Project kick-off: small electric survey aircraft

Land surveyors and farm advisers ask us for a fixed-wing propeller drone that photographs fields from above. They work alone, from a car, with a few hand tools, and need to replace a broken part themselves. We expect to build 60 a year.

What it must do:
- Carry a downward camera of up to 200 g. The camera is given: body 46 x 46 x 36 mm, lens 28 mm across and 16 mm long, four M3 threads on a 36 mm square.
- Fly 12 minutes at 20 m/s on one battery. Customers' chargers are for 14.8 V packs; motor power is 500 W.
- Weigh 2,000 g ready to fly.
- Measure no more than 1.2 m in length or span, and pack into a case of 1.2 x 0.5 x 0.45 m.
- Start from our existing ramp: 12 degrees, a level bungee of 120 N drawn out 5 m, ending in a ring of 4 mm wire.
- Land on grass or stubble without a strip. An unflared landing puts 190 N on whatever touches first, with 57 N sideways; equipment sees 30 g.
- Carry 60 N upward on each wing in a pull-out.
- Move each control surface through 40 degrees against 0.7 N m.
- Fly steadily without constant correction.

One person fits it together with one key and changes the battery without tools. Ground crew must be able to kill the motor by hand from outside, even if the processor hangs. It flies on dry days, in dust.

Build cost should stay under 2,500 euros without the camera, with 10,000 euros at most for tooling.

We have a general workshop with milling, turning, sheet cutting, bending, welding and painting. Regular suppliers cover printing in plastics and metal, moulding, casting, laminating, circuit boards and catalogue parts.

# The design

**What the brief turns into**

Two numbers pull against each other: 2,000 g and 2,500 euros. The rest follows from flight and landing. Heights here are over the ground, and x runs forward from the propeller hub.

The bungee stores about 0.5 x 120 N x 5 m = 300 J, so wing area must let the aircraft fly at what that energy gives. The wings carry 120 N together, which is 6 g at 2.0 kg.

**No tail boom, and the motor behind**

A normal tail fits within 1.2 m and damps pitch better. With a rear propeller it needs two booms, a tailplane and long control leads, all of which catch in stubble and cost money. I choose a tailless aircraft with swept wings, where two elevons do both pitch and roll. It pays for this with a narrow range of balance and weak steadiness in yaw.

A motor in the nose would meet the stubble first. At the back it is out of the way, and the 420 g battery in the nose balances it. The thrust line rises 6 degrees from the hub at 101 mm and passes x = 444, the estimated balance point, at 101 + 444 x tan 6° = 148 mm.

The wing area is about 0.28 m². At 2.5 kg and an assumed lift coefficient of 0.85, the stall is √(2 x 24.5 / (1.225 x 0.28 x 0.85)) = 13 m/s. Span over the tip caps is 1,050 mm.

**Shells without moulds**

There are 22 different shells, covers and other outer pieces. At an assumed 5,000 euros a tool, injection moulds cost 110,000 euros, eleven times the tooling budget. Hand-laid laminate is lighter, but each shell needs a plug, a mould and hours of hand work. Sintered PA12 needs no tooling, takes ribs and bosses for nothing, and lets a customer order one broken section. I take it for this model, but its weight goes too far, as the check against the brief shows.

Skins are 0.8 mm on the arched fuselage and elevons, and 0.9 mm on the wings, fin and rear fuselage. The fuselage is six sections. Each joint is a spigot 11 mm long with 0.3 mm of play and four M2.5 screws into brass inserts. Frames, floor, trays and root ribs are laser-cut plywood, which also needs no tool.

**Wings that come off**

A one-piece wing of 1,050 mm fits the case, but it has to pass through the fuselage where the power leads run, and it is too long for the usual powder bed. So each wing is a panel that starts 123 mm from the middle. With its spigot for the tip cap it is 378 mm long.

The panels slide onto a carbon joiner, 12 mm outside and 10 mm inside. With 60 N acting 280 mm from the middle, the moment at the seam is 60 x 157 = 9.4 N m. On a section modulus of 88 mm³ that is 107 MPa. At the fuselage wall the moment reaches 12 N m, or 137 MPa even if the surrounding sleeve gave no help. Carbon tube takes several times that. A 4 mm steel pin in a slot sets the incidence, and one M4 screw from below holds each wing.

**Elevon drive**

Each elevon turns on a 1.5 mm wire through three pairs of reamed laminate plates. A servo in the wing moves it, with an 8 mm arm and a 15 mm horn. In the middle, 0.7 N m at the elevon asks 0.7 x 8/15 = 0.37 N m of the servo. At its 45 degree ends it asks 0.29 N m. The servo gives 0.4 N m continuously and 1.1 N m at peak. Its ±45 degrees become ±22 at the elevon, 44 in all.

**Propeller that survives the belly landing**

The 203 mm propeller just reaches the ground when a blade hangs down, so fixed blades would break. Three blades fold aft once the speed controller brakes the motor. The motor makes 1,000 rpm per volt, or 0.0095 N m per ampere, so its rated 0.33 N m takes 35 A: about 500 W at 14.8 V. At 12,500 rpm the 152 mm pitch gives 32 m/s, well over cruise.

The motor sits on a turned aluminium cup, joined by four M3 standoffs to an aluminium firewall. Motor, cup and propeller weigh about 0.19 kg; 30 g makes that 56 N. With tilting, the worst screw sees about 64 N against a preload of 0.9 N m / (0.2 x 3 mm) = 1,500 N. The screws clamp metal only, since nylon creeps under such a load.

**Steadying the yaw and taking the ground**

The fin shows about 0.012 m² to the air, roughly 8 N sideways at 32 m/s. By estimate it leaves the aircraft slightly unstable in yaw. A plain skid under the tail would only add drag, so the tail skid is shaped as a second fin below. It touches first in a flare and keeps the motor off the ground. Solid gussets and internal frames carry its load into the rear fuselage, and a strip protects the nose.

**Ramp hook, camera and battery**

The ring pulls on a 1.5 mm stainless hook at x = 677 and 98 mm up. The bungee runs level and the aircraft sits 12 degrees nose up, so the line of pull rises 12 degrees aft and meets the balance point at 98 + 233 x tan 12° = 148 mm, so the pull does not pitch the aircraft. The ring bears on the hook with 120 / (4 x 1.5) = 20 MPa.

The camera looks through an acrylic window. Its lens squeezes a foam ring from 5 to 3.5 mm, which keeps dust out. It sits 199 mm ahead of the balance point, so 60 g more camera moves the balance about 5 mm forward.

Cruise needs roughly 24.5 N / 7 x 20 m/s / 0.45 = 156 W, with assumed glide ratio and drive efficiency. A 4 Ah pack holds 59 Wh; four fifths of it lasts about 18 minutes. It is strapped under a tray in the nose, over a hatch that snaps shut.

**Wiring and the stop**

The heavy pair runs from the battery along the left wall to the power board, its plus lead by way of an arming plug on the left side. That board carries fuses, motor cut-off and separate 6 V and 5 V supplies. A latching button on the right of the nose opens the motor's transistors directly, without the processor. A broken button lead also cuts the motor, but leaves the servos live for the glide. The compass sits in the right wing root, away from the heavy leads.

**Putting it together and getting back in**

Frames, floor and joiner sleeve go into the centre section first, then the rear fuselage and camera bay. Motor and tail cone follow, then the nose sections with the harness, camera, boards and fin. Wings, propeller and battery come last. Both boards hang face down over a belly hatch, with loops in the power board's heavy leads, so they come out from below.

**Check against the brief**

- Length and span: met; 1,086 mm with blades folded aft, 1,050 mm span.
- Case: met with the wings off; the fuselage is 282 mm wide over its wing lugs and about 252 mm high. Each panel stands beside it, 414 mm high with cap and pin and about 60 mm thick; 282 + 2 x 60 = 402 mm goes into 0.5 m.
- Mass: missed. The estimate is 2.3 kg, and about 2.5 kg with cables, paint and board components. This is the price of printed shells. To save 0.5 kg, the wings and the four largest fuselage shells must come down from an estimated 0.8 kg to 0.3 kg in thin laminate, with glass round the aerials, since carbon would screen them; their weight, the new balance and the cost with moulds have to be worked out against 2,500 and 10,000 euros. A 200 g camera is 60 g heavier than the one drawn, and that must be saved too. The model below still has these shells printed, and it can't be released for flight until lighter ones bring it to 2,000 g.
- Camera: the given body and fixing are met, with four M3 screws on a 36 mm square and a 30 mm hole for the lens; flight with 200 g is to be tested.
- 12 minutes: to be tested; estimate 15 to 20.
- 14.8 V and 500 W: met; the pack is 4S, and 500 W takes 34 A of the speed controller's 50 A.
- Ramp: the ring's 4 mm wire fits the 5.5 mm notch. After a 1 m climb, 275 J gives 2.5 kg about 14.8 m/s before friction, only 14% over the stall. That is too little with a person beside the ramp; about 20% is usual. At 2.0 kg, 280 J gives √(2 x 280 / 2.0) = 16.7 m/s against a stall at 13 x √(2.0 / 2.5) = 11.6 m/s, or 44% over, so the first launch has to wait for the lighter shells. To be tested.
- 60 N a wing: the joiner holds; the laminate panel that replaces the printed one is to be tested. At 2.5 kg this load is 4.9 g.
- Control travel: met, 44 degrees against 40. Torque: the servo needs at most 0.37 N m and peaks at 1.1 N m; its heating so near the continuous 0.4 N m, and the glued horn, are to be tested.
- Landing loads and 30 g: the motor screws hold; the firewall's glue, skid, battery stops and shells are to be tested.
- Steady flight: to be tested. Yaw stability is positive but small by estimate, and a glide test must come before powered flight. The balance point is about 21 mm ahead of the neutral point.
- One key, and battery without tools: met; a 2.5 mm key turns both wing screws, and the battery has a snap hatch, straps and a plug.
- Repair by the customer: wings and outer sections unscrew with hex keys; the centre section has its frames and floor glued in, so it must be supplied as a fitted spare. Leads join the sockets glued into the camera bay and forebody, so these two must be supplied as a wired pair.
- Motor stop by hand: the button and the arming plug both work from outside without the processor; to be tested on the finished board.
- Dry, dusty use: boards and camera are behind closed hatches, but cooling air still brings in dust; to be tested.
- Cost: not costed; parts and hours at 60 a year have to be priced before release. Plywood, catalogue drives and the shells that stay printed serve it; the laminate ones add moulds and hand work.

Two more points stay open. There is no airspeed sensor, and 20 m/s over the ground with a 7 m/s tailwind is only 13 m/s through the air, the stall at 2.5 kg, so one must be added. The hinge fits leave an estimated 0.7 degrees of elevon play; its effect on flutter has to be worked out before flight.

design.py (build123d, millimetres) builds the pieces and their assembly, and ends with product, the parts list, where each made piece names the folder of its shop programs. Its other words: bodies: what moves as one, the first standing still; joins: how the copies of a body hold; joints: a tree, each at 0 in the pose drawn; holds_by: the pair that keeps a setting, or hand, or load; stops: copies that meet at the end of a range; loops: pins that close a linkage; cables: drawn only; order: each copy with the way it comes from, and how far; show: about six seconds of the product at work; in_place: wound, tied or threaded where it sits; yearly: how many are made in a year; spec: the ratings, loads, sizes and flows of such a product; turn: leaves its place by turning; drives: what moves each axis; tools: tool points with their payload; balances: it walks, flies, swims or balances. Part 1 of 3:

FILE: design.py
"""Tailless pusher drone with a survey camera. x runs forward from the propeller, y to the left wing, z up."""

import math
from bisect import bisect
from functools import cache

from build123d import *


# ---------------------------------------------------------------- fuselage
HULL = [  # x, half width, keel, widest line, crown, fullness above and below (2 is an ellipse)
    (44, 34, 72, 106, 140, 2, 2),
    (62, 38, 72, 110, 149, 2, 2),
    (86, 49, 74, 122, 166, 2.4, 1.9),
    (115, 69, 76, 140, 183, 3, 1.8),
    (150, 82, 79, 152, 193, 3.4, 1.8),
    (200, 87, 82, 158, 203, 3.5, 1.8),
    (282, 89, 87, 160, 217, 3.3, 1.8),
    (400, 89, 93, 161, 229, 2.7, 1.8),
    (490, 86, 98, 161, 230, 2.4, 1.8),
    (574, 79, 101, 159, 224, 2.3, 1.8),
    (694, 66, 103, 154, 208, 2.2, 1.9),
    (780, 54, 103, 148, 194, 2.1, 2),
    (858, 41, 103, 141, 179, 2, 2),
    (930, 26, 105, 131, 157, 2, 2),
    (970, 14, 110, 124, 138, 2, 2),
    (1000, 4, 115, 119, 123, 2, 2),
]
TAIL_X, NOSE_X, NOSE_ROUND = HULL[0][0], HULL[-1][0], 8
TAIL_SEAM, REAR_SEAM, BAY_SEAM, FORE_SEAM, NOSE_SEAM = 115, 282, 574, 694, 858
SKIN, WALL = 0.8, 0.9  # of the arched fuselage and the narrow elevons; of the flatter wings, fins and rear fuselage
RIM, LIP, LAP, FIT = 2, 1, 11, 0.3  # rim of a mouth, spigot's wall, its length and its play
SPIGOT, BORE = RIM + FIT, RIM + FIT + LIP  # depths under the skin
LEAD_IN = 0.6  # chamfer on mouths, bores and tube ends
SCREW_BACK, SINK = 6, 0.1  # a seam's screws from its edge; their heads under the skin
INSERT_TOP = RIM + SINK  # inserts stand proud of the spigots, so that a screw clamps its rim on brass
GAP, GLUE = 0.3, 0.2  # round a cover; round a glued piece
HATCH_X, HATCH_Z = 687, 169
REAR_COVER = [(127, 50), (172, 70), (300, 70)]  # half outline
LEDGE = 10
VENT_X, VENT_Y, VENT = 311, -48, (46, 9)
KEEL_YS, CROWN_YS = (0,), (-56, 56)  # stringers under the tail and along the back
WHITE_X, WHITE, WHITE_SCREWS = 719, (38, 52, 1.6), (29, 42)
POCKET, POCKET_Z = (28, 28), 192  # for the positioning unit
RING_X, RING_ANGLE, RING = 737, 185, (40, 20, 1.2)
BUTTON_D, BUTTON_LENGTH, BUTTON_SEAT = 16, 20, (0.7, 3.7)  # 16 mm panel switch; its two flat seats under the skin
NOSE_SKID = (904, 976, 12, 1.2)  # where it meets the ground; from, to, wide, thick
OUTLET_X, OUTLET_ANGLES, OUTLET = 82, (238, 253, 287, 302), (26, 6)  # for the cooling air
BELLY = (318, 521, 43)  # the hatch under the boards; from, to, half width
ARMING_X, ARMING_ANGLE = 646, -12  # the plug stands out of the left side, far from the propeller
FINGER_AT, FINGER = (416, 57, 127), (54, 20)
HOOK_X, HOOK, HOOK_HEAD, HOOK_Z = 678, (22, 15.5, 1.5), (28, 3), 107.5  # for the bungee; it pulls through the balance point at 12 degrees nose up
HOOK_NOTCH, HOOK_PRONG = (10, 5.5), 3.5  # open to the rear, for a ring of 4 mm wire
DOOR, DOOR_LEDGE, DOOR_PLAY = [(708, -39), (854, -28), (854, 35), (708, 52)], 3.5, 0.1  # the battery hatch under the forebody; wider on the plug's side
LATCH, LATCH_Z, BARB = (20, 2, 3, 2.5), (108, 120), 0.8  # its U-spring: wide, thick, gap, thumb tab; catch and top
DOOR_TONGUE = (14, 3, 1.6, 107.6)  # wide, long, thick, underside
SEAM, RIVET = (0.7, 0.3), (3, 0.4)  # wide and deep; panel seams as grooves and flush rivet heads as shallow seats
TAIL_RING, REAR_RING, BACK_SEAM_Y, COVER_SEAM_Y = 83, 212, 26, 36
COVER_PLATE = (257, 281, 41, 64, 0.4)  # round the rear cover's left front screw; from, to, inner and outer y, thick
CENTRE_RIVETS, FORE_RIVETS = [(289, 27), (289, 53), (422, 42), (561, 28), (529, 79), (561, 81), (561, 56)], [(785, 19), (782, -13), (850, 16), (800, 77)]  # x and angle, each side
HATCH_RIVETS, VENT_RIVET = [(616, 14), (642, 73), (657, 73), (672, 73)], (314, -38)

# ---------------------------------------------------------------- wing
ROOT_Y, TIP_Y, CAP_SPAN = 123, 492, 33  # the root seam stands where a wing just fits the powder bed
ROOT = (ROOT_Y, (545, 157), (214, 159), (178, 161), 36)  # y; x and z of leading edge, hinge and trailing edge; thickness
TIP = (TIP_Y, (332, 181), (240, 188), (211, 191), 14)
CAMBER, EDGE = 0.01, 1.2  # of the run to the hinge; thickness of the trailing edge
STUB = [(ROOT_Y, 0), (106, 0), (91, 0.8), (72, 6)]  # y and swell of the root fairing
PANEL_LINE, PANEL_MARKS, HINGE_MARKS = 0.12, (150, 200, 250, 320, 420), (165, 240, 385)
ROOT_PANEL_Y, SKIN_MARK = 141, (197, 0.19)  # a seam from that line to the leading edge; y and share of a single rivet
CAP_RIM, CAP_LAP, CAP_SCREWS = 1.5, 9, (0.2, 0.38, 0.52, 0.74, 0.94)  # screws by their share of the run to the hinge
ELEVON_END, END_GAP = 436, 1.5
COVE_GAP, COVE_LIP = 0.6, 3.2  # round the elevon's nose
TAB_YS, TAB, WIRE, WIRE_LEAD_IN = (138, 300, 417), (22, 5.6, 1.5), (1.5, 296), 0.3  # hinge tabs and wire
KNUCKLE, KNUCKLE_Y, PIVOT_PLAY = (2.4, 9, 1.4), TAB[2] + FIT, 0.03  # beside each tab; nose radius, tail's length and half height; reamed holes
WIRE_BEND, WIRE_LEG, KEEPER_AT, FUNNEL = 2.25, 5, (-8.5, 2.4), (4.4, 2)  # the wire's bent end lies under a screw; its bores have funnels
STOP_YS, STOP_ANGLE = (318, 330), 25  # lugs above and below the elevon meet the cove's lips
RIB_YS, RIB_HOLES, CABLE_SHARE = (186, 250, 366, 428), (0.1, 0.27, 0.51, 0.62, 0.73, 0.84), 0.62
JOINER_X, JOINER_Z, JOINER, SLEEVE = 430, 164, (12, 10, 500), (14, 12.1)  # carbon tubes
BUFFER = 3  # a foam pad at each end of the joiner takes up the scatter of its length
SPAR, SPAR_ENDS = (8, 6), ((ROOT_Y + 5, 0.42), (484, 0.33))  # carbon tube; y and share of the run to the hinge
PIN_X, PIN_Z, PIN, PIN_SLOT = 300, 161, (4, 24), 7  # incidence pin; its slot leaves the joiner alone to set the wing lengthwise
LUG_X, LUG_Z, LUG, LUG_SCREW_Y = 380, 156, (12, 18, 8), ROOT_Y + 12
PLUG_X, PLUG_Z, PLUG, PLUG_PINS = 338, 162, (12, 6, 7), [(3.5, -1), (0, 1), (-3.5, -1)]  # servo plug, on a lead that draws out of the root
PLUG_ROOM, WEB = 2, 0.8  # round it in the root rib; shear webs along spar and sleeve
ROOT_WINDOWS = [(0.18, 70, 20), (0.56, 18, 17), (0.67, 16, 14), (0.85, 48, 8)]  # share of the run to the hinge, long, high

# ---------------------------------------------------------------- elevon drive, from the hinge in the plane of the horn
SERVO_Y, SERVO_AT, SERVO = 316, (58, 0.5), (30, 35.5, 10)  # the standard case of 10 mm wing servos
SERVO_FACE, SERVO_SHAFT, SERVO_EARS = 4, 7, [(-10.5, -10), (26.5, -10)]
ARM, HORN, PLATE, SERVO_THROW, ELEVON_THROW = 8, 15, 1.5, 45, 22.5
LEAN = math.degrees(math.asin((HORN - ARM - SERVO_AT[1]) / SERVO_AT[0]))  # arm and horn stand square to the rod
HORN_FOOT = (-17, -2.5, -1)  # back, front and bottom
CLEVIS, CLEVIS_WIDE, PIN_D, ROD_LENGTH, ROD_THREAD = 16, 4.6, 2, 38, 12  # M2 linkage
CLIP = (1.5, 4, 0.4)  # DIN 6799 on each clevis pin; groove, outside, thick
SERVO_RIBS = [(-SERVO_AT[0], -33, SERVO_EARS[0][0]), (78, 40, SERVO_EARS[1][0])]  # from a spar, past the pocket's edge, to an ear's post
COVER_X, COVER_R, COVER_BACK, COVER_RIM, COVER_T, DISH = 72, 33, 48, 11, 1.8, 2.5
COVER_SCREWS = [(28, 0), *[(x, s * y) for x, y in ((17, 22), (-14, 28), (-43, 28)) for s in (1, -1)]]
BULB, TUNNEL = (32, 21, 11), (58, 10, 11.5)  # long, wide, high

# ---------------------------------------------------------------- fin
FIN_ROOT, FIN_TOP = ((335, 195), (110, 128), 11), ((6, 262), (-48, 252), 5)  # x and z of leading and trailing edge; thickness
FIN_TIP = [(96, 246), (50, 251), (-16, 246), (-26, 242), (-30, 233)]
FIN_FOOT = (66, 256, 15, 1.5)  # from, to, wide, thick
FIN_BEAD = [(38, 232), (86, 220), (88, 217), (125, 208), (127, 205), (141, 201)]
FIN_SEAM = [(-6, 245), (20, 220)]
TONGUE, TONGUE_Z, FIN_SCREWS, CHEEK = (146, 212, 4), 179, ((158, 185), (200, 185)), 2
# The tail skid is a ventral fin: it steadies the yaw and keeps motor and folded blades off the ground
SKID_ROOT, SKID_TIP = ((216, 89), (70, 80), 16), ((112, 2), (58, 2), 6)
SKID_SOLE, SKID_HEEL = (54, 118, 7, 5), [(58, 76), (58, 69), (71, 60), (76, 76)]  # from, to, wide, high; the heel bears under the firewall
SKID_XS, SKID_SCREW_Y, SKID_FOOT = (128, 178), 11.5, (18, 34)
SKID_GUSSET = [(0, 0, 17, 20), (6, 14, 4, 11)]  # a solid wedge under each foot; its root and tip: aft, under the keel, long, wide
SKID_WEBS = (0.36, 0.54, 0.7)  # shares of the chord; they keep the walls from buckling, and the powder leaves between them at the root
SKID_FRAME = 18  # height of the frames over the feet

# ---------------------------------------------------------------- propeller drive, along the thrust line from the hub
HUB_Z, THRUST_ANGLE = 101, 6  # the lowest blade just reaches the floor
PROP_D, PROP_PITCH, PROP_HUB, BLADES, BLADE_ANGLE = 203, 152, (20, 10), 3, 270  # 8 x 6 inch pusher
BLADE_PIVOT, BLADE_ROOT, BLADE_PIN, FOLD, YOKE = 17, 6, 3, 90, (21.5, 10, 9)  # the blades fold aft for the belly landing
BLADE = [(22, 6, 4.2), (29, 14, 3.6), (42, 20, 2.8), (60, 19, 2.1), (80, 15, 1.5), (94, 10, 1.1), (PROP_D / 2, 4, 0.7)]  # radius, chord, thickness
SHAFT_D, SHAFT_END, SPINNER, SPINNER_THREAD, TOMMY = 6, -16, (20, 26, 8), (12, 15.5), (2.5, 20)  # M6 propeller seat
WEDGE_WASHER = (10.8, 6.5, 1.8)  # DIN 25201
BELL_D, BELL, MOTOR_BASE = 58, (11, 31), (33, 38)
MOTOR_BEARINGS, MOTOR_STATOR, MOTOR_STACK, LEAD_VENT = (16, 33), 50, (19, 10), 2  # 686 bearings; 12 slots and 14 poles
BELL_WALL, MAGNET = 2, (1.5, 7.5)  # the steel behind the magnets; thick and wide
MOTOR_HOLES = [(9.5, 0), (0, 12.5), (-9.5, 0), (0, -12.5)]  # M3 on the 19 x 25 cross of outrunners
SPINNER_TIP, SPINNER_ARC = 1, 22.5
CUP_D, CUP_BORE, CUP_LENGTH, CUP_FACE, CUP_CENTRE, CUP_EDGE, CUP_LEAD = 56, 53, 14, 3, 10, 0.5, 0.3
CUP_BOLTS_R, CUP_VENTS_R, CUP_VENT, MOTOR_VENT = 21.5, 18.5, 12, 9
STANDOFF, CUP_SINK = (5, 13), 0.2  # screwed to the cup's floor and to the firewall; across flats and long; their rear screws' heads under the motor face
STANDOFF_AT, STANDOFF_WAY = MOTOR_BASE[1] + CUP_FACE, STANDOFF[0] / math.cos(math.radians(30)) + 2 * FIT  # their corners pass the tail cone's end wall
LEAD_SLEEVE = (10, 15, 1.5)  # bore, collar and its thickness
TAIL_FACE, FIREWALL_AT, FIREWALL = MOTOR_BASE[1] + CUP_LENGTH + FIT, STANDOFF_AT + STANDOFF[1], (62, 1.5)

# ---------------------------------------------------------------- equipment, all of it
PLY, TRAY_T, FLOOR_Z, FLOOR, FLOOR_HALF = 2, 3, 126, (168, 606), 36
DECK = FLOOR_Z + PLY
FRAME_XS, FRAME_TOP, FRAME_HALF, FRAME_ARCH = (312, 446, 524), 151, 78, 112.5
FRAME_WINDOWS = [(12, 108, 24), (38, 112, 16), (-34, 111, 18), (57, 134, 22), (-57, 134, 22)]  # y, z and size, in the rear frame
GROMMET, POWER_WAY, POWER_SLOT = (12, 9, 15), (53, 138), 5  # hole, bore, flange; the heavy leads follow the left wall, and are laid in through slots
GROMMETS_AT = [[(-12, 110)], [POWER_WAY], [POWER_WAY, (12, 113), (-12, 113)]]
FLOOR_SCREWS = [(x, s * y) for x, y in ((178, 24), (598, 28)) for s in (1, -1)]
FLOOR_WINDOWS = [(226, 0, 50, 18), (226, 25, 64, 10), (226, -25, 64, 10), (286, 0, 40, 54), (372, 0, 58, 54), (372, 0, 100, 32), (430, 0, 22, 50),
                 (482, 0, 18, 54), (482, 0, 58, 18), (539, -6, 18, 42), (582, -8, 26, 10), (558, 24, 36, 10)]  # centre, long, wide
CAMERA_TRAY, FIXING_HOLE = (67, 74), 4
CAMERA_X, CAMERA, LENS, CAMERA_HOLES = 643, (46, 46, 36), (28, 16), 36
CAMERA_Z, TRAY_SCREWS = FLOOR_Z + TRAY_T, [(CAMERA_X + x * 26, y * 31) for x in (-1, 1) for y in (1, -1)]
WINDOW, WINDOW_Z, LENS_SEAL = (34, 1.5), 108, (33, 22, 5)  # the lens squeezes the foam by 30 % onto the loose window
BATTERY_X, BATTERY_Z, BATTERY, PAD_T = 781, 122, (137, 43, 34), 1
TRAY_Z, TRAY = BATTERY_Z + BATTERY[2] + PAD_T, (BATTERY[0] + 9, 56)  # the battery is strapped under its tray, between two bulkheads
STOP_XS, BULKHEAD, REAR_STOP = (BATTERY_X - BATTERY[0] / 2 - 1, BATTERY_X + BATTERY[0] / 2 + 1), 1.5, (124, 165)
BATTERY_SOCKET_AT, TRAY_WINDOWS = (766, 33.5, 148), [(0, 54, 28), (-57, 10, 28), (57, 10, 28)]  # from the tray's middle, long, wide
STRAP_XS, STRAP = (BATTERY_X - 40, BATTERY_X + 40), (16, 1.2)
ESC_X, ESC = 226, (65, 30, 11)
POWER_X, POWER_BOARD, CONTROLLER_X, CONTROLLER = 372, (80, 56), 482, (56, 44)
BOARD_T, BOARD_CORNER, MOUNT = 1.6, 3, (7, 8)
CONTROLLER_HOLES = [(x * 15.25, y * 15.25) for x in (1, -1) for y in (1, -1)]  # the 30.5 mm M3 pattern of flight controllers
POWER_HOLES = [(x * (POWER_BOARD[0] / 2 - 4), y * (POWER_BOARD[1] / 2 - 4)) for x in (1, -1) for y in (1, -1)]
POWER_SOCKETS = {"battery": (-33, 6), "motor": (33, 6), "left servo": (-24, -23), "right servo": (-11.5, -23), "link": (22, -23.5), "button": (1.5, -23.5)}
SERVO_POLES, POWER_POLES = {"minus": -2.5, "plus": 0, "pulse": 2.5}, {"minus": -3.6, "plus": 3.6}  # JST XH along the board's x, XT60 along its y
CONTROLLER_SOCKETS = {"link": (-24, -5.5), "throttle": (-24, 8), "receiver": (24, 11), "radio": (24, 0), "camera": (24, -11), "positioning": (-5.5, -18), "compass": (5.5, -18)}
BOARD_Z = FLOOR_Z - MOUNT[1]  # the boards hang face down over the belly hatch
RADIO_AT, RADIO, RECEIVER_AT, RECEIVER = (582, -8), (40, 22, 8), (588, 14), (14, 12, 5)
GNSS, COMPASS_AT, COMPASS = (22, 22, 8), (490, 161), (14, 12, 5)  # the compass sits in the right wing root, away from the heavy leads
XT60, SOCKET_LENGTH, GRIP, SHEATH = (16, 8), 16, 8, 14  # power plugs; those that a hand pulls have a sheath
HOLDER_WALL = 1.4  # round the battery's socket, and its webs
HOLDER_WEB = [(11, 0), (36, 0), (36, 44), (-3, 44), (11, 18)]  # outward and up from the socket's mouth, with room to grip the socket
MOTOR_SOCKET, BULLET, BULLET_PITCH = (22, 8), (3.5, 5, 10), 7  # pin, sleeve and its length

LOW, HIGH = 50, 290  # heights that lie clear below and above the fuselage
OVER, TO_Y, TO_X = Rot(180, 0, 0), Rot(-90, 0, 0), Rot(0, 90, 0)
UP, DOWN = (Align.CENTER, Align.CENTER, Align.MIN), (Align.CENTER, Align.CENTER, Align.MAX)


def polar(r, angle):
    return r * math.cos(math.radians(angle)), r * math.sin(math.radians(angle))


def mix(a, b, share):
    return a + (b - a) * share


def block(x0, x1, y0, y1, z0, z1):
    return Solid.make_box(x1 - x0, y1 - y0, z1 - z0, Plane((x0, y0, z0)))


def rod(d, start, end):
    way = Vector(end) - Vector(start)
    return Solid.make_cylinder(d / 2, way.length, Plane(start, z_dir=way))


def mirrored(place, turn="y"):
    """The place of the right-hand copy of a piece that is symmetric across its own axis `turn`."""
    p, flip = Plane(place), lambda v: Vector(v.X, -v.Y, v.Z)
    return Plane(flip(p.origin), flip(p.x_dir) * (-1 if turn == "x" else 1), flip(p.z_dir) * (-1 if turn == "z" else 1)).location


def lowered(seats, depth):
    return [s * Pos(0, 0, -depth) for s in seats]


def both(places, turn="y"):
    return [*places, *(mirrored(p, turn) for p in places)]


# ================================================================ the fuselage's skin
def hull_slope(k):
    a, b, c = HULL[max(k - 1, 0)], HULL[k], HULL[min(k + 1, len(HULL) - 1)]
    if a is b or b is c:
        return [(v - u) / (c[0] - a[0]) for u, v in zip(a, c)]
    h, g = b[0] - a[0], c[0] - b[0]
    return [((v - u) / h * g + (w - v) / g * h) / (h + g) for u, v, w in zip(a, b, c)]


@cache
def hull_row(x):
    """The row at x, on smooth curves through the listed ones."""
    k = min(max(bisect([r[0] for r in HULL], x) - 1, 0), len(HULL) - 2)
    h = HULL[k + 1][0] - HULL[k][0]
    t = (x - HULL[k][0]) / h
    return [(1 + 2 * t) * (1 - t) ** 2 * a + t * (1 - t) ** 2 * h * p + t * t * (3 - 2 * t) * b + t * t * (t - 1) * h * q
            for a, b, p, q in zip(HULL[k], HULL[k + 1], hull_slope(k), hull_slope(k + 1))]


def skin_point(x, angle):
    """Angles run from the left side (0) over the crown (90) to the right side (180)."""
    _, half, keel, mid, crown, above, below = hull_row(x)
    c, s = polar(1, angle)
    n, high = (above, crown - mid) if s > 0 else (below, mid - keel)
    r = (abs(c) ** n + abs(s) ** n) ** (-1 / n)
    return Vector(x, half * r * c, mid + high * r * s)


def skin_normal(x, angle):
    return (skin_point(x, angle + 1) - skin_point(x, angle - 1)).cross(skin_point(x + 1, angle) - skin_point(x - 1, angle)).normalized()


def hull_point(x, angle, depth):
    n = skin_normal(x, angle)
    return skin_point(x, angle) - Vector(0, n.Y, n.Z) * (depth / (n.Y ** 2 + n.Z ** 2))


def hull_wire(x, depth):
    left = [hull_point(x, 90 - 10 * k, depth) for k in range(19)]
    right = [Vector(p.X, -p.Y, p.Z) for p in reversed(left)]
    top, keel = Vector(0, (left[1] - left[0]).length, 0), Vector(0, -(left[-1] - left[-2]).length, 0)
    return Wire([Edge.make_spline(points, ways, parameters=list(range(19)), scale=False) for points, ways in ((left, [top, keel]), (right, [keel, top]))])


@cache
def hull(x0, x1, depth=0):
    """The body that lies `depth` under the skin, between two stations."""
    x0, x1 = sorted((x0, x1))
    steps = max(round((x1 - x0) / (12 if x0 < 200 or x1 > 900 else 30)), 2)
    return Solid.make_loft([hull_wire(mix(x0, x1, k / steps), depth) for k in range(steps + 1)])


def seat(x, angle):
    """A place on the skin, with z pointing out of it."""
    n = skin_normal(x, angle)
    return Plane(skin_point(x, angle), Vector(1, 0, 0) - n * n.X, n).location


def angle_where(test, low, high):
    for _ in range(30):
        middle = (low + high) / 2
        low, high = (low, middle) if test(middle) else (middle, high)
    return low


def seat_above(x, y):
    return seat(x, angle_where(lambda a: skin_point(x, a).Y < y, 0, 180))


def seat_below(x, y):
    return seat(x, angle_where(lambda a: skin_point(x, a).Y > y, -90, 0))


def seat_beside(x, z):
    return seat(x, angle_where(lambda a: skin_point(x, a).Z > z, -90, 90))


NOSE_SEATS = [seat(NOSE_SEAM + SCREW_BACK, a) for a in (0, 90, 180, 270)]
FORE_SEATS = both([seat(FORE_SEAM + SCREW_BACK, a) for a in (18, -50)])
BAY_SEATS = both([seat(BAY_SEAM + SCREW_BACK, a) for a in (-14, -60)])
REAR_SEATS = both([seat(REAR_SEAM - SCREW_BACK, a) for a in (27, -50)])
TAIL_SEATS = both([seat(TAIL_SEAM - SCREW_BACK, a) for a in (40, -45)])
HATCH_REAR_SEATS = both([seat_beside(BAY_SEAM + SCREW_BACK, HATCH_Z + 12)])
HATCH_SEATS = both([seat_beside(x, HATCH_Z + 5) for x in (628, HATCH_X - SCREW_BACK)])
COVER_FRONT_SEATS = [seat_above(REAR_SEAM - SCREW_BACK, y) for y in (-48, 0, 48)]
REAR_COVER_SEATS = both([seat_above(198, REAR_COVER[1][1] - 5), seat_above(REAR_COVER[0][0] + 5, 28)])
BELLY_SEATS = both([seat_below(mix(BELLY[0] + 14, BELLY[1] - 14, k / 2), BELLY[2] - LEDGE / 2) for k in range(3)])
SKID_SEATS = both([seat_below(x, SKID_SCREW_Y) * Pos(0, 0, INSERT_TOP) for x in SKID_XS])
HULL_SEATS = BELLY_SEATS + NOSE_SEATS + FORE_SEATS + BAY_SEATS + REAR_SEATS + TAIL_SEATS + HATCH_REAR_SEATS + HATCH_SEATS + COVER_FRONT_SEATS + REAR_COVER_SEATS + SKID_SEATS
WHITE_SEATS = both([seat_above(WHITE_X + s * WHITE_SCREWS[0] / 2, WHITE_SCREWS[1] / 2) for s in (1, -1)])
RING_SEAT, ARMING_SOCKET, VENT_SEAT = seat(RING_X, RING_ANGLE), seat(ARMING_X, ARMING_ANGLE), seat_above(VENT_X, VENT_Y)
BATTERY_SOCKET, COMPASS_PLACE = Pos(BATTERY_SOCKET_AT) * OVER, Pos(COMPASS_AT[0], GLUE - ROOT_Y, COMPASS_AT[1]) * TO_Y
THRUST = Plane((0, 0, HUB_Z), (0, 1, 0), Rot(0, -THRUST_ANGLE, 0).x_axis.direction).location
CUP_BOLTS, CUP_VENTS = [polar(CUP_BOLTS_R, 90 * k) for k in range(4)], [polar(CUP_VENTS_R, 45 + 90 * k) for k in range(4)]


# ================================================================ the wing's skin
def half_thickness(share, thick):
    """NACA four-digit thickness, with a blunt trailing edge."""
    return 5 * thick * (0.2969 * math.sqrt(share) - 0.126 * share - 0.3516 * share ** 2 + 0.2843 * share ** 3 - 0.1036 * share ** 4) + EDGE / 2 * share


def foil_point(foil, u, side, depth=0):
    """u runs from the leading edge (0) to the hinge (1); side is 1 above, -1 below and 0 on the camber line."""
    y, lead, hinge, trail, thick = foil
    run, chord = lead[0] - hinge[0], lead[0] - trail[0]
    half = half_thickness(u * run / chord, thick)
    slope = (half_thickness((u * run + 0.1) / chord, thick) - half) / 0.1
    camber = 4 * CAMBER * run * u * (1 - u)
    return Vector(lead[0] - u * run, y, mix(lead[1], hinge[1], u) + camber + side * (half - depth * math.hypot(1, 1.15 * slope)))


def span_share(y):
    return (y - ROOT_Y) / (TIP_Y - ROOT_Y)


def wing_point(y, u, side, depth=0):
    return mix(foil_point(ROOT, u, side, depth), foil_point(TIP, u, side, depth), span_share(y))


def trailing_point(y):
    return Vector(mix(ROOT[3][0], TIP[3][0], span_share(y)), y, mix(ROOT[3][1], TIP[3][1], span_share(y)))


def wing_surface(x, y, side):
    lead, hinge = wing_point(y, 0, 0).X, wing_point(y, 1, 0).X
    return wing_point(y, (lead - x) / (lead - hinge), side)


def foil_wire(foil):
    shares = [(k / 14) ** 2 for k in range(15)]
    points = [foil_point(foil, u, 1) for u in reversed(shares)] + [foil_point(foil, u, -1) for u in shares[1:]]
    trail = [Vector(foil[3][0], foil[0], foil[3][1] + s * EDGE / 2) for s in (-1, 1)]
    return Wire([Edge.make_spline(points, parameters=list(range(29))), *Wire.make_polygon([points[-1], *trail, points[0]], close=False).edges()])


def room_wire(point, first, last=1):
    """The outline of a hollow between two shares of the chord; point(u, side) gives its upper and lower face."""
    shares = [mix(math.sqrt(first), math.sqrt(last), k / 12) ** 2 for k in range(13)]
    top, bottom = [point(u, 1) for u in reversed(shares)], [point(u, -1) for u in shares]
    steps = list(range(13))
    return Wire([Edge.make_spline(top, parameters=steps), Edge.make_line(top[-1], bottom[0]), Edge.make_spline(bottom, parameters=steps), Edge.make_line(bottom[-1], top[0])])


def foil_room(foils, depth, first, last=1):
    return Solid.make_loft([room_wire(lambda u, side: foil_point(f, u, side, depth), first, last) for f in foils])


def stub_foil(y, swell):
    lead, hinge, trail = ([mix(a, b, span_share(y)) for a, b in zip(p, q)] for p, q in zip(ROOT[1:4], TIP[1:4]))
    return y, (lead[0] + swell, lead[1]), hinge, (trail[0] - swell, trail[1]), mix(ROOT[4], TIP[4], span_share(y)) + 2 * swell


def cap_foil(out):
    """The tip's section, shrunk toward the middle of its chord at `out` beyond the seam."""
    left = math.sqrt(1 - (out / CAP_SPAN) ** 2)
    centre = [mix(a, b, 0.55) for a, b in zip(TIP[1], TIP[3])]
    return TIP_Y + out, *[tuple(mix(c, v, left ** 0.8) for c, v in zip(centre, p)) for p in TIP[1:4]], TIP[4] * left ** 0.7


HINGE_WAY = (wing_point(TIP_Y, 1, 0) - wing_point(ROOT_Y, 1, 0)).normalized()


def hinge_place(y):
    """A place on the left hinge line: y along it, x forward along the chord."""
    forward = wing_point(y, 0, 0) - wing_point(y, 1, 0)
    forward -= HINGE_WAY * forward.dot(HINGE_WAY)
    return Plane(wing_point(y, 1, 0), forward, forward.cross(HINGE_WAY)).location


def surface_place(point, forward=Vector(1, 0, 0)):
    """A place on the surface point(along, across), with z pointing up out of it."""
    n = (point(1, 0) - point(-1, 0)).cross(point(0, 1) - point(0, -1)).normalized()
    return Plane(point(0, 0), forward - n * forward.dot(n), n).location


def wing_seat(at, forward=Vector(1, 0, 0)):
    return surface_place(lambda a, b: wing_surface(at.X + a, at.Y + b, 1), forward)


LINKAGE = hinge_place(SERVO_Y)
COVER_PLACE = wing_seat((LINKAGE * Pos(COVER_X - 8, 0, 10)).position, LINKAGE.x_axis.direction) * Pos(8, 0, 0.3)
COVER_SEATS = [COVER_PLACE * Pos(x, y) for x, y in COVER_SCREWS]
CAP_SEATS = [surface_place(lambda a, b: foil_point(cap_foil(CAP_LAP / 2 + b), u - a / 100, 1)) for u in CAP_SCREWS]
SERVO_PLACE, ELEVON_ROOT = LINKAGE * Pos(SERVO_AT[0], 0, SERVO_AT[1]), hinge_place(ROOT_Y + END_GAP)
KEEPER_SEAT, KNUCKLE_PLACES = ELEVON_ROOT * Pos(*KEEPER_AT) * TO_Y * OVER, [hinge_place(y) * Pos(0, KNUCKLE_Y) for y in TAB_YS]
EAR_SEATS = [SERVO_PLACE * Pos(x, y, -PLATE / 2) for x, y in SERVO_EARS]
ARM_PLACE = SERVO_PLACE * Rot(0, LEAN, 0)
ARM_EYE, HORN_EYE = ARM_PLACE * Pos(0, 0, ARM), LINKAGE * Rot(0, LEAN, 0) * Pos(0, 0, HORN)
ROD_CENTRES = (ARM_EYE.position - HORN_EYE.position).length
SPAR_ROOT, SPAR_TIP = (wing_point(y, u, 0) for y, u in SPAR_ENDS)
SPAR_WAY = (SPAR_TIP - SPAR_ROOT).normalized()
WING_SCREW = Pos(wing_surface(LUG_X, LUG_SCREW_Y, -1) + Vector(0, 0, 0.7)) * Rot(180, 0, 0)
SLEEVE_END = JOINER[2] / 2 + BUFFER


def along_joiner(d, y0, y1):
    return rod(d, (JOINER_X, y0, JOINER_Z), (JOINER_X, y1, JOINER_Z))


def along_pin(d, y0, y1):
    return rod(d, (PIN_X, y0, PIN_Z), (PIN_X, y1, PIN_Z))


def along_spar(d, y0, y1):
    return rod(d, *(SPAR_ROOT + SPAR_WAY * ((y - SPAR_ROOT.Y) / SPAR_WAY.Y) for y in (y0, y1)))


def with_mirror(*solids):
    return [*solids, *(s.mirror(Plane.XZ) for s in solids)]


# ================================================================ features that the shells share
INSERTS = {2: 3, 2.5: 4, 3: 4, 4: 6}  # thread and length of the heat-set inserts
HEADS = {2: 4.5, 2.5: 5.6, 3: 6.7, 4: 9}  # ISO 10642
CLEARANCES = {2: 2.4, 2.5: 2.9, 3: 3.4, 4: 4.5}  # ISO 273, medium


def countersinks(seats, d, depth=2.4):
    with Locations(*(s * Pos(0, 0, -SINK) for s in seats)):
        CounterSinkHole(CLEARANCES[d] / 2, HEADS[d] / 2, depth, 90)


def insert_holes(seats, d, depth=0, through=3):
    """Seats for inserts whose tops lie `depth` under the places, with room for the screws' tips."""
    with Locations(*(s * Pos(0, 0, 0.5 - depth) for s in seats)):
        Cylinder((d + 1) / 2, INSERTS[d] + 0.5, align=DOWN, mode=Mode.SUBTRACT)
        Cylinder(d / 2 + 0.1, INSERTS[d] + 0.5 + through, align=DOWN, mode=Mode.SUBTRACT)


def seam_bosses(seats):
    with Locations(*(s * Pos(0, 0, -SPIGOT - 0.6) for s in seats)):
        Cylinder(3.6, 4.4, align=DOWN)
    insert_holes(seats, 2.5, INSERT_TOP)


def spigot(seam, way):
    return hull(seam - 3 * way, seam + LAP * way, SPIGOT)


def spigot_bore(seam, way):
    return hull(seam - 4 * way, seam + (LAP + 1) * way, BORE)


def mouth(seam, way):
    return hull(seam - way, seam + (LAP + 2) * way, RIM)


def mouth_lead_in(seam, way):
    add(Solid.make_loft([hull_wire(seam - 0.1 * way, RIM - LEAD_IN), hull_wire(seam + 1.2 * way, RIM + 0.1)], True), mode=Mode.SUBTRACT)


def bore_lead_ins(places, d):
    with Locations(*places):
        Cone(d / 2 - LEAD_IN, d / 2 + 2 * LEAD_IN, 3 * LEAD_IN, align=Align.CENTER, mode=Mode.SUBTRACT)


def posts(places):
    return [rod(7.5, (x, y, LOW), (x, y, FLOOR_Z)) for x, y in places]


def ring_ribs(xs, high=4):
    return [block(x, x + 1, -ROOT_Y, ROOT_Y, LOW, HIGH) - hull(x - 2, x + 3, high) for x in xs]


def stringers(x0, x1, ys, z0, z1, high=3.6):
    return [block(x0, x1, y - 0.8, y + 0.8, z0, z1) - hull(x0 - 1, x1 + 1, high) for y in ys]


@cache
def stub():
    return Solid.make_loft([foil_wire(stub_foil(*row)) for row in STUB])


def stubs(x0, x1):
    return with_mirror(*(stub() & block(x0, x1, 0, 200, LOW, HIGH)).solids())


def stub_rooms(x0, x1):
    room = foil_room([stub_foil(y - 1.2, swell) for y, swell in STUB[:-1]] + [stub_foil(STUB[-1][0] - 2, STUB[-1][1])], WALL + 0.05, 0.02)
    return with_mirror(*(room & block(x0, x1, 0, 200, LOW, HIGH)).solids())


def rear_cover_prism(inset):
    with BuildPart() as prism:
        with BuildSketch(Plane.XY.offset(HATCH_Z)) as outline:
            Polygon(*[(x, -y) for x, y in REAR_COVER], *reversed(REAR_COVER), align=None)
            fillet(outline.vertices().filter_by(lambda v: v.X < REAR_SEAM), 16)
            if inset:
                offset(amount=-inset)
        extrude(amount=80)
    return prism.part


def belly_prism(inset):
    with BuildPart() as prism:
        with BuildSketch(Plane.XY.offset(LOW)):
            with Locations(((BELLY[0] + BELLY[1]) / 2, 0)):
                RectangleRounded(BELLY[1] - BELLY[0] - 2 * inset, 2 * (BELLY[2] - inset), LEDGE + 4 - inset)
        extrude(amount=FLOOR_Z - LOW)
    return prism.part


def belly(depth):
    return hull(BELLY[0] - 4, BELLY[1] + 4, depth)


def door_prism(inset):
    with BuildPart() as prism:
        with BuildSketch(Plane.XY.offset(LOW)) as outline:
            Polygon(*DOOR, align=None)
            fillet(outline.vertices(), DOOR_LEDGE + 3)
            if inset:
                offset(amount=-inset)
        extrude(amount=BATTERY_SOCKET_AT[2] - 8 - LOW)
    return prism.part


def fore(depth):
    return hull(DOOR[0][0] - 3, DOOR[1][0] + 3, depth)


def rivet_seats(rivets):
    return both([seat(x, angle) for x, angle in rivets])


def rivet_backs(seats):
    with Locations(*seats):
        Cylinder(RIVET[0] / 2 + 1, 2 * (SKIN + RIVET[1] + 0.2), mode=Mode.SUBTRACT)


def rivet_heads(seats):
    with Locations(*seats):
        Hole(RIVET[0] / 2, RIVET[1])


def ring_seam(x, z0, z1, wide=SEAM[0], deep=SEAM[1]):
    return block(x - wide / 2, x + wide / 2, -ROOT_Y, ROOT_Y, z0, z1) - hull(x - 3, x + 3, deep)


def back_seams(x0, x1, y):
    return [block(x0, x1, s * y - SEAM[0] / 2, s * y + SEAM[0] / 2, HATCH_Z, HIGH) - hull(x0 - 1, x1 + 1, SEAM[1]) for s in (1, -1)]


def finger_pockets(wall):
    with BuildPart() as pockets:
        with BuildSketch(Plane.XY.offset(LOW)):
            with Locations(*[(FINGER_AT[0], s * FINGER_AT[1]) for s in (1, -1)]):
                RectangleRounded(FINGER[0] + 2 * wall, FINGER[1] + 2 * wall, 6 + wall)
        extrude(amount=FINGER_AT[2] + wall - LOW)
    return pockets.solids()


def plug_pocket(places, size):
    with Locations(*places):
        Box(size[0] + GLUE, size[1] + GLUE, 2 * size[2] + 1, mode=Mode.SUBTRACT)


def hatch_prism(inset):
    return block(BAY_SEAM - 5, HATCH_X - inset, -100, 100, HATCH_Z + inset, HIGH)


# ================================================================ fuselage pieces
def make_nose_cone():
    start = NOSE_X - NOSE_ROUND
    base = hull_wire(start, 0)
    centre = Vector(start, 0, hull_row(start)[3])
    with BuildPart() as cone:
        add(hull(NOSE_SEAM, start))
        tip = [(0, 1), (3, 0.82), (5.4, 0.62), (7.1, 0.38), (NOSE_ROUND, 0.1)]
        add(Solid.make_loft([Pos(dx, 0, -dx / 6) * base.transform_geometry(Matrix([[1, 0, 0, 0], [0, f, 0, 0], [0, 0, f, centre.Z * (1 - f)], [0, 0, 0, 1]])) for dx, f in tip]))
        add([hull(NOSE_SEAM + LAP + 1, start - 2, SKIN), mouth(NOSE_SEAM, 1)], mode=Mode.SUBTRACT)
        mouth_lead_in(NOSE_SEAM, 1)
        countersinks(NOSE_SEATS, 2.5)
    return cone.part


def make_forebody():
    (rear, front), (x, y, z), rivets = STOP_XS, BATTERY_SOCKET_AT, rivet_seats(FORE_RIVETS)
    wide, long, thick, low = DOOR_TONGUE
    with BuildPart() as body:
        add([hull(FORE_SEAM, NOSE_SEAM), spigot(NOSE_SEAM, 1)])
        with BuildPart(mode=Mode.SUBTRACT):
            add([hull(FORE_SEAM + LAP + 1, NOSE_SEAM - 2, SKIN), mouth(FORE_SEAM, 1), spigot_bore(NOSE_SEAM, 1)])
            add(door_prism(-1.2) - fore(BORE), mode=Mode.SUBTRACT)  # stock for the battery hatch's ledge
            add(block(DOOR[0][0] - 1, rear + 1, -LATCH[0] / 2 - 2, LATCH[0] / 2 + 2, LOW, LATCH_Z[0]), mode=Mode.SUBTRACT)  # the latch's catch
            with Locations((WHITE_X, 0, POCKET_Z - 1)):
                Box(POCKET[0] + 2, POCKET[1] + 2, 30, align=UP, mode=Mode.SUBTRACT)
            with Locations(*WHITE_SEATS):
                Cylinder(3, 9, mode=Mode.SUBTRACT)
            with Locations(RING_SEAT):
                Cylinder(BUTTON_D / 2 + 4, 2 * BUTTON_SEAT[1], mode=Mode.SUBTRACT)
            rivet_backs(rivets)
        add(door_prism(DOOR_LEDGE), mode=Mode.SUBTRACT)
        with BuildPart():  # the bulkheads that stop the battery, and the holder of its socket
            add([block(rear - BULKHEAD, rear, -70, 70, *REAR_STOP), block(front - 0.2, front + BULKHEAD, -50, 50, LOW, HIGH)])
            add([rod(24, (rear - 3, s * 43, sum(REAR_STOP) / 2), (rear + 1, s * 43, sum(REAR_STOP) / 2)) for s in (1, -1)], mode=Mode.SUBTRACT)
            add(block(front - 1, front + 3, -20, 20, TRAY_Z + TRAY_T + 3, TRAY_Z + 16), mode=Mode.SUBTRACT)
            add(block(x - XT60[0] / 2 - HOLDER_WALL, x + XT60[0] / 2 + HOLDER_WALL, y - XT60[1] / 2 - HOLDER_WALL, 70, z, TRAY_Z - GAP))
            add(block(x - XT60[0] / 2, x + XT60[0] / 2, y + XT60[1] / 2 + HOLDER_WALL, 70, z - 1, TRAY_Z - GAP - 1.2), mode=Mode.SUBTRACT)
            with BuildSketch(*[Plane.YZ.offset(x + s * (XT60[0] + HOLDER_WALL) / 2) for s in (1, -1)]):
                with Locations((y, z)):
                    Polygon(*HOLDER_WEB, align=None)
            extrude(amount=HOLDER_WALL / 2, both=True)  # the holder's two webs run up the skin and take the plug's force
            add(fore(SKIN / 2), mode=Mode.INTERSECT)
        add(door_prism(0) - fore(SPIGOT), mode=Mode.SUBTRACT)
        add(block(rear - 3, front + 3, -TRAY[1] / 2 - GLUE, TRAY[1] / 2 + GLUE, TRAY_Z, TRAY_Z + TRAY_T + GLUE), mode=Mode.SUBTRACT)
        add(block(front - 1, front + long + 1, -wide / 2 - 0.5, wide / 2 + 0.5, low - FIT, low + thick + 2 * FIT), mode=Mode.SUBTRACT)
        plug_pocket([BATTERY_SOCKET], (*XT60, SOCKET_LENGTH))
        with Locations((WHITE_X, 0, POCKET_Z)):
            Box(*POCKET, 30, align=UP, mode=Mode.SUBTRACT)
        with Locations((WHITE_X - 8, -8, POCKET_Z)):
            Hole(4, 2)  # for the positioning unit's lead and its plug
        with Locations(RING_SEAT * Pos(0, 0, -BUTTON_SEAT[0] - 1)):
            Hole(BUTTON_D / 2 + GLUE, 4)
        with Locations(RING_SEAT * Pos(0, 0, -BUTTON_SEAT[0])):
            Cylinder(RING[1] / 2 - 0.5, 3, align=UP, mode=Mode.SUBTRACT)
        insert_holes(WHITE_SEATS, 2, SINK)
        rivet_heads(rivets)
        mouth_lead_in(FORE_SEAM, 1)
        countersinks(FORE_SEATS, 2.5)
        seam_bosses(NOSE_SEATS)
    return body.part


def make_battery_hatch():
    """Its tongue goes into the front bulkhead, and its rear end snaps shut; a thumb pushes the tab forward to open it."""
    (wide, thick, gap, tab), (catch, top), (rear, front) = LATCH, LATCH_Z, STOP_XS
    keel, back, r = hull_row(rear)[2], rear + FIT, thick + gap / 2
    with BuildPart() as hatch:
        add(fore(0))
        add(door_prism(GAP), mode=Mode.INTERSECT)
        add([fore(SPIGOT - DOOR_PLAY), fore(SKIN) & door_prism(DOOR_LEDGE + 3.5) & block(rear + 11, front - 12, -60, 60, LOW, HIGH)], mode=Mode.SUBTRACT)  # its rim lies on the ledge
        add(fore(RIM) & block(front, NOSE_SEAM, -50, 50, LOW, HIGH), mode=Mode.SUBTRACT)  # room to swing
        add(block(DOOR[0][0] - 1, back + thick + gap, -wide / 2 - 0.6, wide / 2 + 0.6, LOW, catch), mode=Mode.SUBTRACT)
        with BuildSketch(Plane.XZ):
            with Locations((back + r, top - r)):
                Circle(r)
                Circle(gap / 2, mode=Mode.SUBTRACT)
                Rectangle(2 * r, r, align=(Align.CENTER, Align.MAX), mode=Mode.SUBTRACT)
            for x, foot in ((back, keel - tab), (back + thick + gap, keel + 1.4)):
                with Locations((x, foot)):
                    Rectangle(thick, top - r - foot, align=Align.MIN)
            Polygon((rear - BARB, catch + GLUE), (back, catch + GLUE), (back, catch + 4), (rear - BARB, catch + 1), align=None)
        extrude(amount=wide / 2, both=True)
        wide, long, thick, low = DOOR_TONGUE
        with BuildSketch(Plane.XZ):
            Polygon((front - 8, keel + 1), (front - 1.5, keel + 1), (front - 1.5, low), (front + long, low), (front + long, low + thick - LEAD_IN),
                    (front + long - 2 * LEAD_IN, low + thick), (front - 5, low + thick), align=None)
        extrude(amount=wide / 2, both=True)
    return hatch.part

def make_camera_bay():
    with BuildPart() as bay:
        add([hull(BAY_SEAM, FORE_SEAM), spigot(FORE_SEAM, 1)])
        with BuildPart(mode=Mode.SUBTRACT):
            add(hull(BAY_SEAM + LAP + 1, FORE_SEAM - 2, SKIN))
            add(block(BAY_SEAM, FORE_SEAM, -100, 100, HATCH_Z - 2, HIGH), mode=Mode.SUBTRACT)  # stock for the hatch's ledge
            add([hull(BAY_SEAM + LAP, FORE_SEAM + LAP + 1, BORE), mouth(BAY_SEAM, 1)])
            add(posts(FLOOR_SCREWS[2:] + TRAY_SCREWS), mode=Mode.SUBTRACT)
            add(rod(WINDOW[0] + 3, (CAMERA_X, 0, LOW), (CAMERA_X, 0, WINDOW_Z + 4)), mode=Mode.SUBTRACT)
            x, y = TRAY_SCREWS[2]  # the launch hook's keel runs from the window's boss, through a frame between two posts, to the seam's ring
            add([block(CAMERA_X + WINDOW[0] / 2, FORE_SEAM + 1, -3, 3, LOW, HOOK_Z), block(x - 0.6, x + 0.6, -y, y, LOW, HOOK_Z + 8)], mode=Mode.SUBTRACT)
            with Locations(ARMING_SOCKET):
                Box(XT60[0] + 3, XT60[1] + 3, 24, mode=Mode.SUBTRACT)
        add([hatch_prism(0) - hull(BAY_SEAM - 2, FORE_SEAM, SPIGOT), hatch_prism(LEDGE)], mode=Mode.SUBTRACT)
        add(block(FORE_SEAM, FORE_SEAM + LAP + 1, -27, 27, HATCH_Z + LEDGE, HIGH), mode=Mode.SUBTRACT)  # clears the positioning unit's pocket
        with Locations((CAMERA_X, 0, WINDOW_Z)):
            Cylinder(WINDOW[0] / 2 + FIT, 5, align=UP, mode=Mode.SUBTRACT)
            Cylinder(WINDOW[0] / 2 - 3, 15, align=DOWN, mode=Mode.SUBTRACT)
        with Locations((HOOK_X, 0, HOOK_Z)):
            Box(HOOK[0] + 2 * GLUE, HOOK[2] + 2 * GLUE, 10, align=DOWN, mode=Mode.SUBTRACT)
            Box(HOOK_HEAD[0] + 2 * GLUE, HOOK[2] + 2 * GLUE, 9, align=UP, mode=Mode.SUBTRACT)
        plug_pocket([ARMING_SOCKET], (*XT60, SOCKET_LENGTH))
        insert_holes([Pos(x, y, FLOOR_Z) for x, y in FLOOR_SCREWS[2:] + TRAY_SCREWS], 3)
        mouth_lead_in(BAY_SEAM, 1)
        countersinks(BAY_SEATS, 2.5)
        seam_bosses(FORE_SEATS + HATCH_SEATS)
    return bay.part


def make_hatch():
    rivets = rivet_seats(HATCH_RIVETS)
    with BuildPart() as hatch:
        add(hull(BAY_SEAM, FORE_SEAM))
        add(hatch_prism(GAP), mode=Mode.INTERSECT)
        add(hull(BAY_SEAM - 2, FORE_SEAM, RIM), mode=Mode.SUBTRACT)
        with BuildPart(mode=Mode.SUBTRACT):
            add(hull(BAY_SEAM + LAP + 1, HATCH_X - LEDGE - 1, SKIN) & hatch_prism(LEDGE))
            rivet_backs(rivets)
        rivet_heads(rivets)
        countersinks(HATCH_REAR_SEATS + HATCH_SEATS, 2.5)
    return hatch.part


def make_centre_section():
    rivets, pin_slots = rivet_seats(CENTRE_RIVETS) + [seat_above(*VENT_RIVET)], [Plane(p) for p in both([Pos(PIN_X, ROOT_Y, PIN_Z) * TO_Y])]
    with BuildPart() as centre:
        add([hull(REAR_SEAM, BAY_SEAM), spigot(REAR_SEAM, -1), spigot(BAY_SEAM, 1)])
        add(stubs(REAR_SEAM, BAY_SEAM))
        with BuildPart(mode=Mode.SUBTRACT):
            add([hull(REAR_SEAM + 2, BAY_SEAM - 2, SKIN), spigot_bore(REAR_SEAM, -1), spigot_bore(BAY_SEAM, 1)])
            add([room - hull(REAR_SEAM - 1, REAR_SEAM + 5, -1) for room in stub_rooms(REAR_SEAM + 1.5, BAY_SEAM)])
            add(ring_ribs([x + PLY for x in FRAME_XS] + [LUG_X]), mode=Mode.SUBTRACT)
            add(stringers(REAR_SEAM + 1, FRAME_XS[1] + PLY + 0.5, CROWN_YS, HATCH_Z, HIGH), mode=Mode.SUBTRACT)
            add(stringers(REAR_SEAM + 1, BAY_SEAM - 1, (BACK_SEAM_Y, -BACK_SEAM_Y), HATCH_Z, HIGH, SKIN + 2 * SEAM[1]), mode=Mode.SUBTRACT)
            web = FRAME_HALF + 1.5  # the fuselage hangs on the sleeve by its side walls
            add(with_mirror(block(JOINER_X - 0.6, JOINER_X + 0.6, web, ROOT_Y, LOW, HIGH), *[along_joiner(SLEEVE[0] + 3, y, y + 7) for y in (web, ROOT_Y - 7)],
                            block(PLUG_X - 7.5, PLUG_X + 7.5, ROOT_Y - 6, ROOT_Y, PLUG_Z - 4.5, PLUG_Z + 4.5)), mode=Mode.SUBTRACT)
            with BuildSketch(*pin_slots):
                SlotOverall(PIN_SLOT + 3.7, PIN[0] + 4)
            extrude(amount=-12, mode=Mode.SUBTRACT)
            with Locations(COMPASS_PLACE):
                Box(COMPASS[0] + 2.6, COMPASS[1] + 2.6, COMPASS[2], align=UP, mode=Mode.SUBTRACT)
            add(belly_prism(-2) - belly(BORE), mode=Mode.SUBTRACT)  # stock for the belly hatch's ledge
            add(finger_pockets(1.2), mode=Mode.SUBTRACT)
            rivet_backs(rivets)
        add([belly_prism(0) - belly(SPIGOT), belly_prism(LEDGE)], mode=Mode.SUBTRACT)
        add(finger_pockets(0), mode=Mode.SUBTRACT)
        with Locations(*[(LUG_X, s * (ROOT_Y + LUG[1] / 2), LUG_Z) for s in (1, -1)]):
            Box(*LUG, align=UP)
        for tip in (0, -1):
            chamfer(centre.faces().filter_by(Plane.XZ).sort_by(Axis.Y)[tip].edges(), LEAD_IN)
        insert_holes(both([Pos(LUG_X, LUG_SCREW_Y, LUG_Z) * Rot(180, 0, 0)]), 4)
        add(along_joiner(SLEEVE[0] + 2 * GLUE, -ROOT_Y - 1, ROOT_Y + 1), mode=Mode.SUBTRACT)
        bore_lead_ins(both([Pos(JOINER_X, ROOT_Y, JOINER_Z) * TO_Y]), SLEEVE[0] + 2 * GLUE)
        for flare, deep in ((0, 13), (LEAD_IN, LEAD_IN)):
            with BuildSketch(*pin_slots):
                SlotOverall(PIN_SLOT + 2 * flare, PIN[0] + FIT + 2 * flare)
            extrude(amount=-deep, taper=45 if flare else 0, mode=Mode.SUBTRACT)
        plug_pocket(both([ROOT_PLUG]), PLUG)
        plug_pocket([COMPASS_PLACE], COMPASS)
        with BuildSketch(Plane(VENT_SEAT)):
            RectangleRounded(*VENT, 1.5)
        extrude(amount=5.5, both=True, mode=Mode.SUBTRACT)
        add(back_seams(REAR_SEAM + LAP, BAY_SEAM - LAP, BACK_SEAM_Y), mode=Mode.SUBTRACT)
        rivet_heads(rivets)
        seam_bosses(REAR_SEATS + COVER_FRONT_SEATS + BAY_SEATS + HATCH_REAR_SEATS + BELLY_SEATS)
    return centre.part


def make_belly_hatch():
    with BuildPart() as hatch:
        add(belly(0))
        add(belly_prism(GAP), mode=Mode.INTERSECT)
        add([belly(RIM), belly(SKIN) & belly_prism(LEDGE)], mode=Mode.SUBTRACT)
        countersinks(BELLY_SEATS, 2.5)
    return hatch.part


def make_rear_fuselage():
    with BuildPart() as rear:
        add([hull(TAIL_SEAM, REAR_SEAM), spigot(TAIL_SEAM, -1)])
        add(stubs(TAIL_SEAM, REAR_SEAM))
        with BuildPart(mode=Mode.SUBTRACT):
            add(hull(TAIL_SEAM + 2, REAR_SEAM - LAP - 1, WALL))
            add(rear_cover_prism(-2), mode=Mode.SUBTRACT)  # stock for the cover's ledge
            add([hull(TAIL_SEAM - LAP - 1, REAR_SEAM - LAP, BORE), mouth(REAR_SEAM, -1)])
            add(stub_rooms(TAIL_SEAM, REAR_SEAM - 1.5))
            add(with_mirror(Solid.make_loft([elevon_wire(y, 1.2, 9) for y in (STUB[-1][0], ROOT_Y - 1.6)], True)))
            add(posts(FLOOR_SCREWS[:2]), mode=Mode.SUBTRACT)
            add(stringers(TAIL_SEAM + 1, REAR_SEAM - LAP - 2, KEEL_YS, LOW, FLOOR_Z), mode=Mode.SUBTRACT)
            add([block(x - 0.6, x + 0.6, -ROOT_Y, ROOT_Y, LOW, hull_row(x)[2] + SKID_FRAME) for x in SKID_XS], mode=Mode.SUBTRACT)  # frames over the tail skid's feet
            with Locations(*lowered(SKID_SEATS, INSERT_TOP)):
                Cylinder(3.6, 11, mode=Mode.SUBTRACT)
            add(ring_seam(REAR_RING, HATCH_Z, HIGH, 2, WALL + 2 * SEAM[1]), mode=Mode.SUBTRACT)
        add(ring_seam(REAR_RING, HATCH_Z + 6, HIGH), mode=Mode.SUBTRACT)
        insert_holes(SKID_SEATS, 2.5, INSERT_TOP, through=0.5)
        add([rear_cover_prism(0) - hull(TAIL_SEAM, REAR_SEAM + 2, SPIGOT), rear_cover_prism(LEDGE)], mode=Mode.SUBTRACT)
        insert_holes([Pos(x, y, FLOOR_Z) for x, y in FLOOR_SCREWS[:2]], 3)
        mouth_lead_in(REAR_SEAM, -1)
        countersinks(REAR_SEATS, 2.5)
        seam_bosses(TAIL_SEATS + REAR_COVER_SEATS)
    return rear.part


def make_rear_cover():
    with BuildPart() as cover:
        add(hull(TAIL_SEAM, REAR_SEAM))
        add(rear_cover_prism(GAP), mode=Mode.INTERSECT)
        with BuildPart(mode=Mode.SUBTRACT):
            add([hull(TAIL_SEAM, REAR_SEAM + 2, RIM), hull(TAIL_SEAM, REAR_SEAM - LAP - 1, SKIN) & rear_cover_prism(LEDGE + 1)])
            half = TONGUE[2] / 2 + GLUE + CHEEK
            add(block(TONGUE[0] - CHEEK, TONGUE[1] + CHEEK, -half, half, TONGUE_Z, HIGH), mode=Mode.SUBTRACT)  # the fin's socket
            for x in (TONGUE[0] - 1.6, TONGUE[1] + 0.4):  # cross ribs lead the fin's moment to the rim
                add((block(x, x + 1.2, -70, 70, HATCH_Z, HIGH) & rear_cover_prism(LEDGE + 0.5)) - hull(x - 2, x + 3, 10), mode=Mode.SUBTRACT)
            add(stringers(TONGUE[0], REAR_SEAM - LAP, (COVER_SEAM_Y, -COVER_SEAM_Y), HATCH_Z, HIGH, SKIN + 2 * SEAM[1]), mode=Mode.SUBTRACT)
        add(back_seams(TONGUE[0] + 3, REAR_SEAM - LAP - 3, COVER_SEAM_Y), mode=Mode.SUBTRACT)
        add(block(*COVER_PLATE[:4], HATCH_Z, HIGH) & (hull(COVER_PLATE[0] - 2, COVER_PLATE[1] + 2, -COVER_PLATE[4]) - hull(COVER_PLATE[0] - 3, COVER_PLATE[1] + 3, SKIN / 2)))
        add(block(TONGUE[0] - FIT, TONGUE[1] + FIT, CHEEK - half, half - CHEEK, TONGUE_Z - 1, HIGH), mode=Mode.SUBTRACT)
        add([rod(CLEARANCES[3], (x, -6, z), (x, 6, z)) for x, z in FIN_SCREWS], mode=Mode.SUBTRACT)
        countersinks(COVER_FRONT_SEATS + REAR_COVER_SEATS, 2.5)
    return cover.part


def make_tail_cone():
    with BuildPart() as cone:
        add(hull(TAIL_X, TAIL_SEAM))
        split(bisect_by=Plane(THRUST).offset(TAIL_FACE))
        with BuildPart(mode=Mode.SUBTRACT):
            add([hull(TAIL_X, TAIL_SEAM - LAP - 1, SKIN), mouth(TAIL_SEAM, -1)])
            split(bisect_by=Plane(THRUST).offset(FIREWALL_AT))
            add(ring_seam(TAIL_RING, HUB_Z, HIGH, 2, SKIN + 2 * SEAM[1]), mode=Mode.SUBTRACT)
        add(ring_seam(TAIL_RING, HUB_Z + 2, HIGH), mode=Mode.SUBTRACT)
        with BuildSketch(Plane(THRUST).offset(TAIL_FACE)):  # pilot for the motor cup
            Circle((CUP_BORE - FIT) / 2)
            Circle(CUP_BORE / 2 - 1.4, mode=Mode.SUBTRACT)
        extrude(amount=-3)
        extrude(firewall_holes(STANDOFF_WAY).moved(THRUST * Pos(0, 0, TAIL_FACE - 0.5)), amount=FIREWALL_AT - TAIL_FACE + 1, mode=Mode.SUBTRACT)
        with BuildSketch(*[Plane(seat(OUTLET_X, a)) for a in OUTLET_ANGLES]):
            SlotOverall(*OUTLET)
        extrude(amount=4, both=True, mode=Mode.SUBTRACT)
        mouth_lead_in(TAIL_SEAM, -1)
        countersinks(TAIL_SEATS, 2.5)
    return cone.part


def firewall_holes(bolt):
    with BuildSketch() as holes:
        Circle(8)
        with Locations(*CUP_BOLTS):
            Circle(bolt / 2)
        with Locations(*CUP_VENTS):
            Circle(CUP_VENT / 2)
    return holes.sketch


def skin_patch(x0, x1, thick):
    """A layer that lies on the skin."""
    return hull(x0, x1, -thick) - hull(x0 - 1, x1 + 1, -0.03)


def make_white_cover():
    with BuildPart() as cover:
        with BuildSketch(Plane.XY.offset(HATCH_Z)):
            with Locations((WHITE_X, 0)):
                RectangleRounded(*WHITE[:2], 4)
        extrude(amount=60)
        add(skin_patch(WHITE_X - 25, WHITE_X + 25, WHITE[2]), mode=Mode.INTERSECT)
        countersinks([s * Pos(0, 0, WHITE[2]) for s in WHITE_SEATS], 2)
    return cover.part


def make_white_ring():
    with BuildPart() as ring:
        with BuildSketch(Plane(RING_SEAT)):
            Circle(RING[0] / 2)
            Circle(RING[1] / 2, mode=Mode.SUBTRACT)
        extrude(amount=12, both=True)
        add(skin_patch(RING_X - 26, RING_X + 26, RING[2]), mode=Mode.INTERSECT)
    return ring.part


def make_nose_skid():
    x0, x1, wide, thick = NOSE_SKID
    with BuildPart() as strip:
        with BuildSketch(Plane.XY.offset(LOW)):
            with Locations(((x0 + x1) / 2, 0)):
                SlotOverall(x1 - x0, wide)
        extrude(amount=hull_row(x1)[3] - LOW)
        add(skin_patch(x0 - 4, x1 + 4, thick), mode=Mode.INTERSECT)
    return strip.part


# ================================================================ fin
def fin_point(rib, u, side, depth=0):
    lead, trail, thick = rib
    return Vector(mix(lead[0], trail[0], u), side * (half_thickness(u, thick) - depth), mix(lead[1], trail[1], u))


def fin_wire(rib):
    shares = [(k / 12) ** 2 for k in range(13)]
    points = [fin_point(rib, u, 1) for u in reversed(shares)] + [fin_point(rib, u, -1) for u in shares[1:]]
    return Wire([Edge.make_spline(points, parameters=list(range(25))), Edge.make_line(points[-1], points[0])])


def fin_core(depth, first, last, ribs=(FIN_ROOT, FIN_TOP)):
    return Solid.make_loft([room_wire(lambda u, side: fin_point(rib, u, side, depth), first, last) for rib in ribs], True)
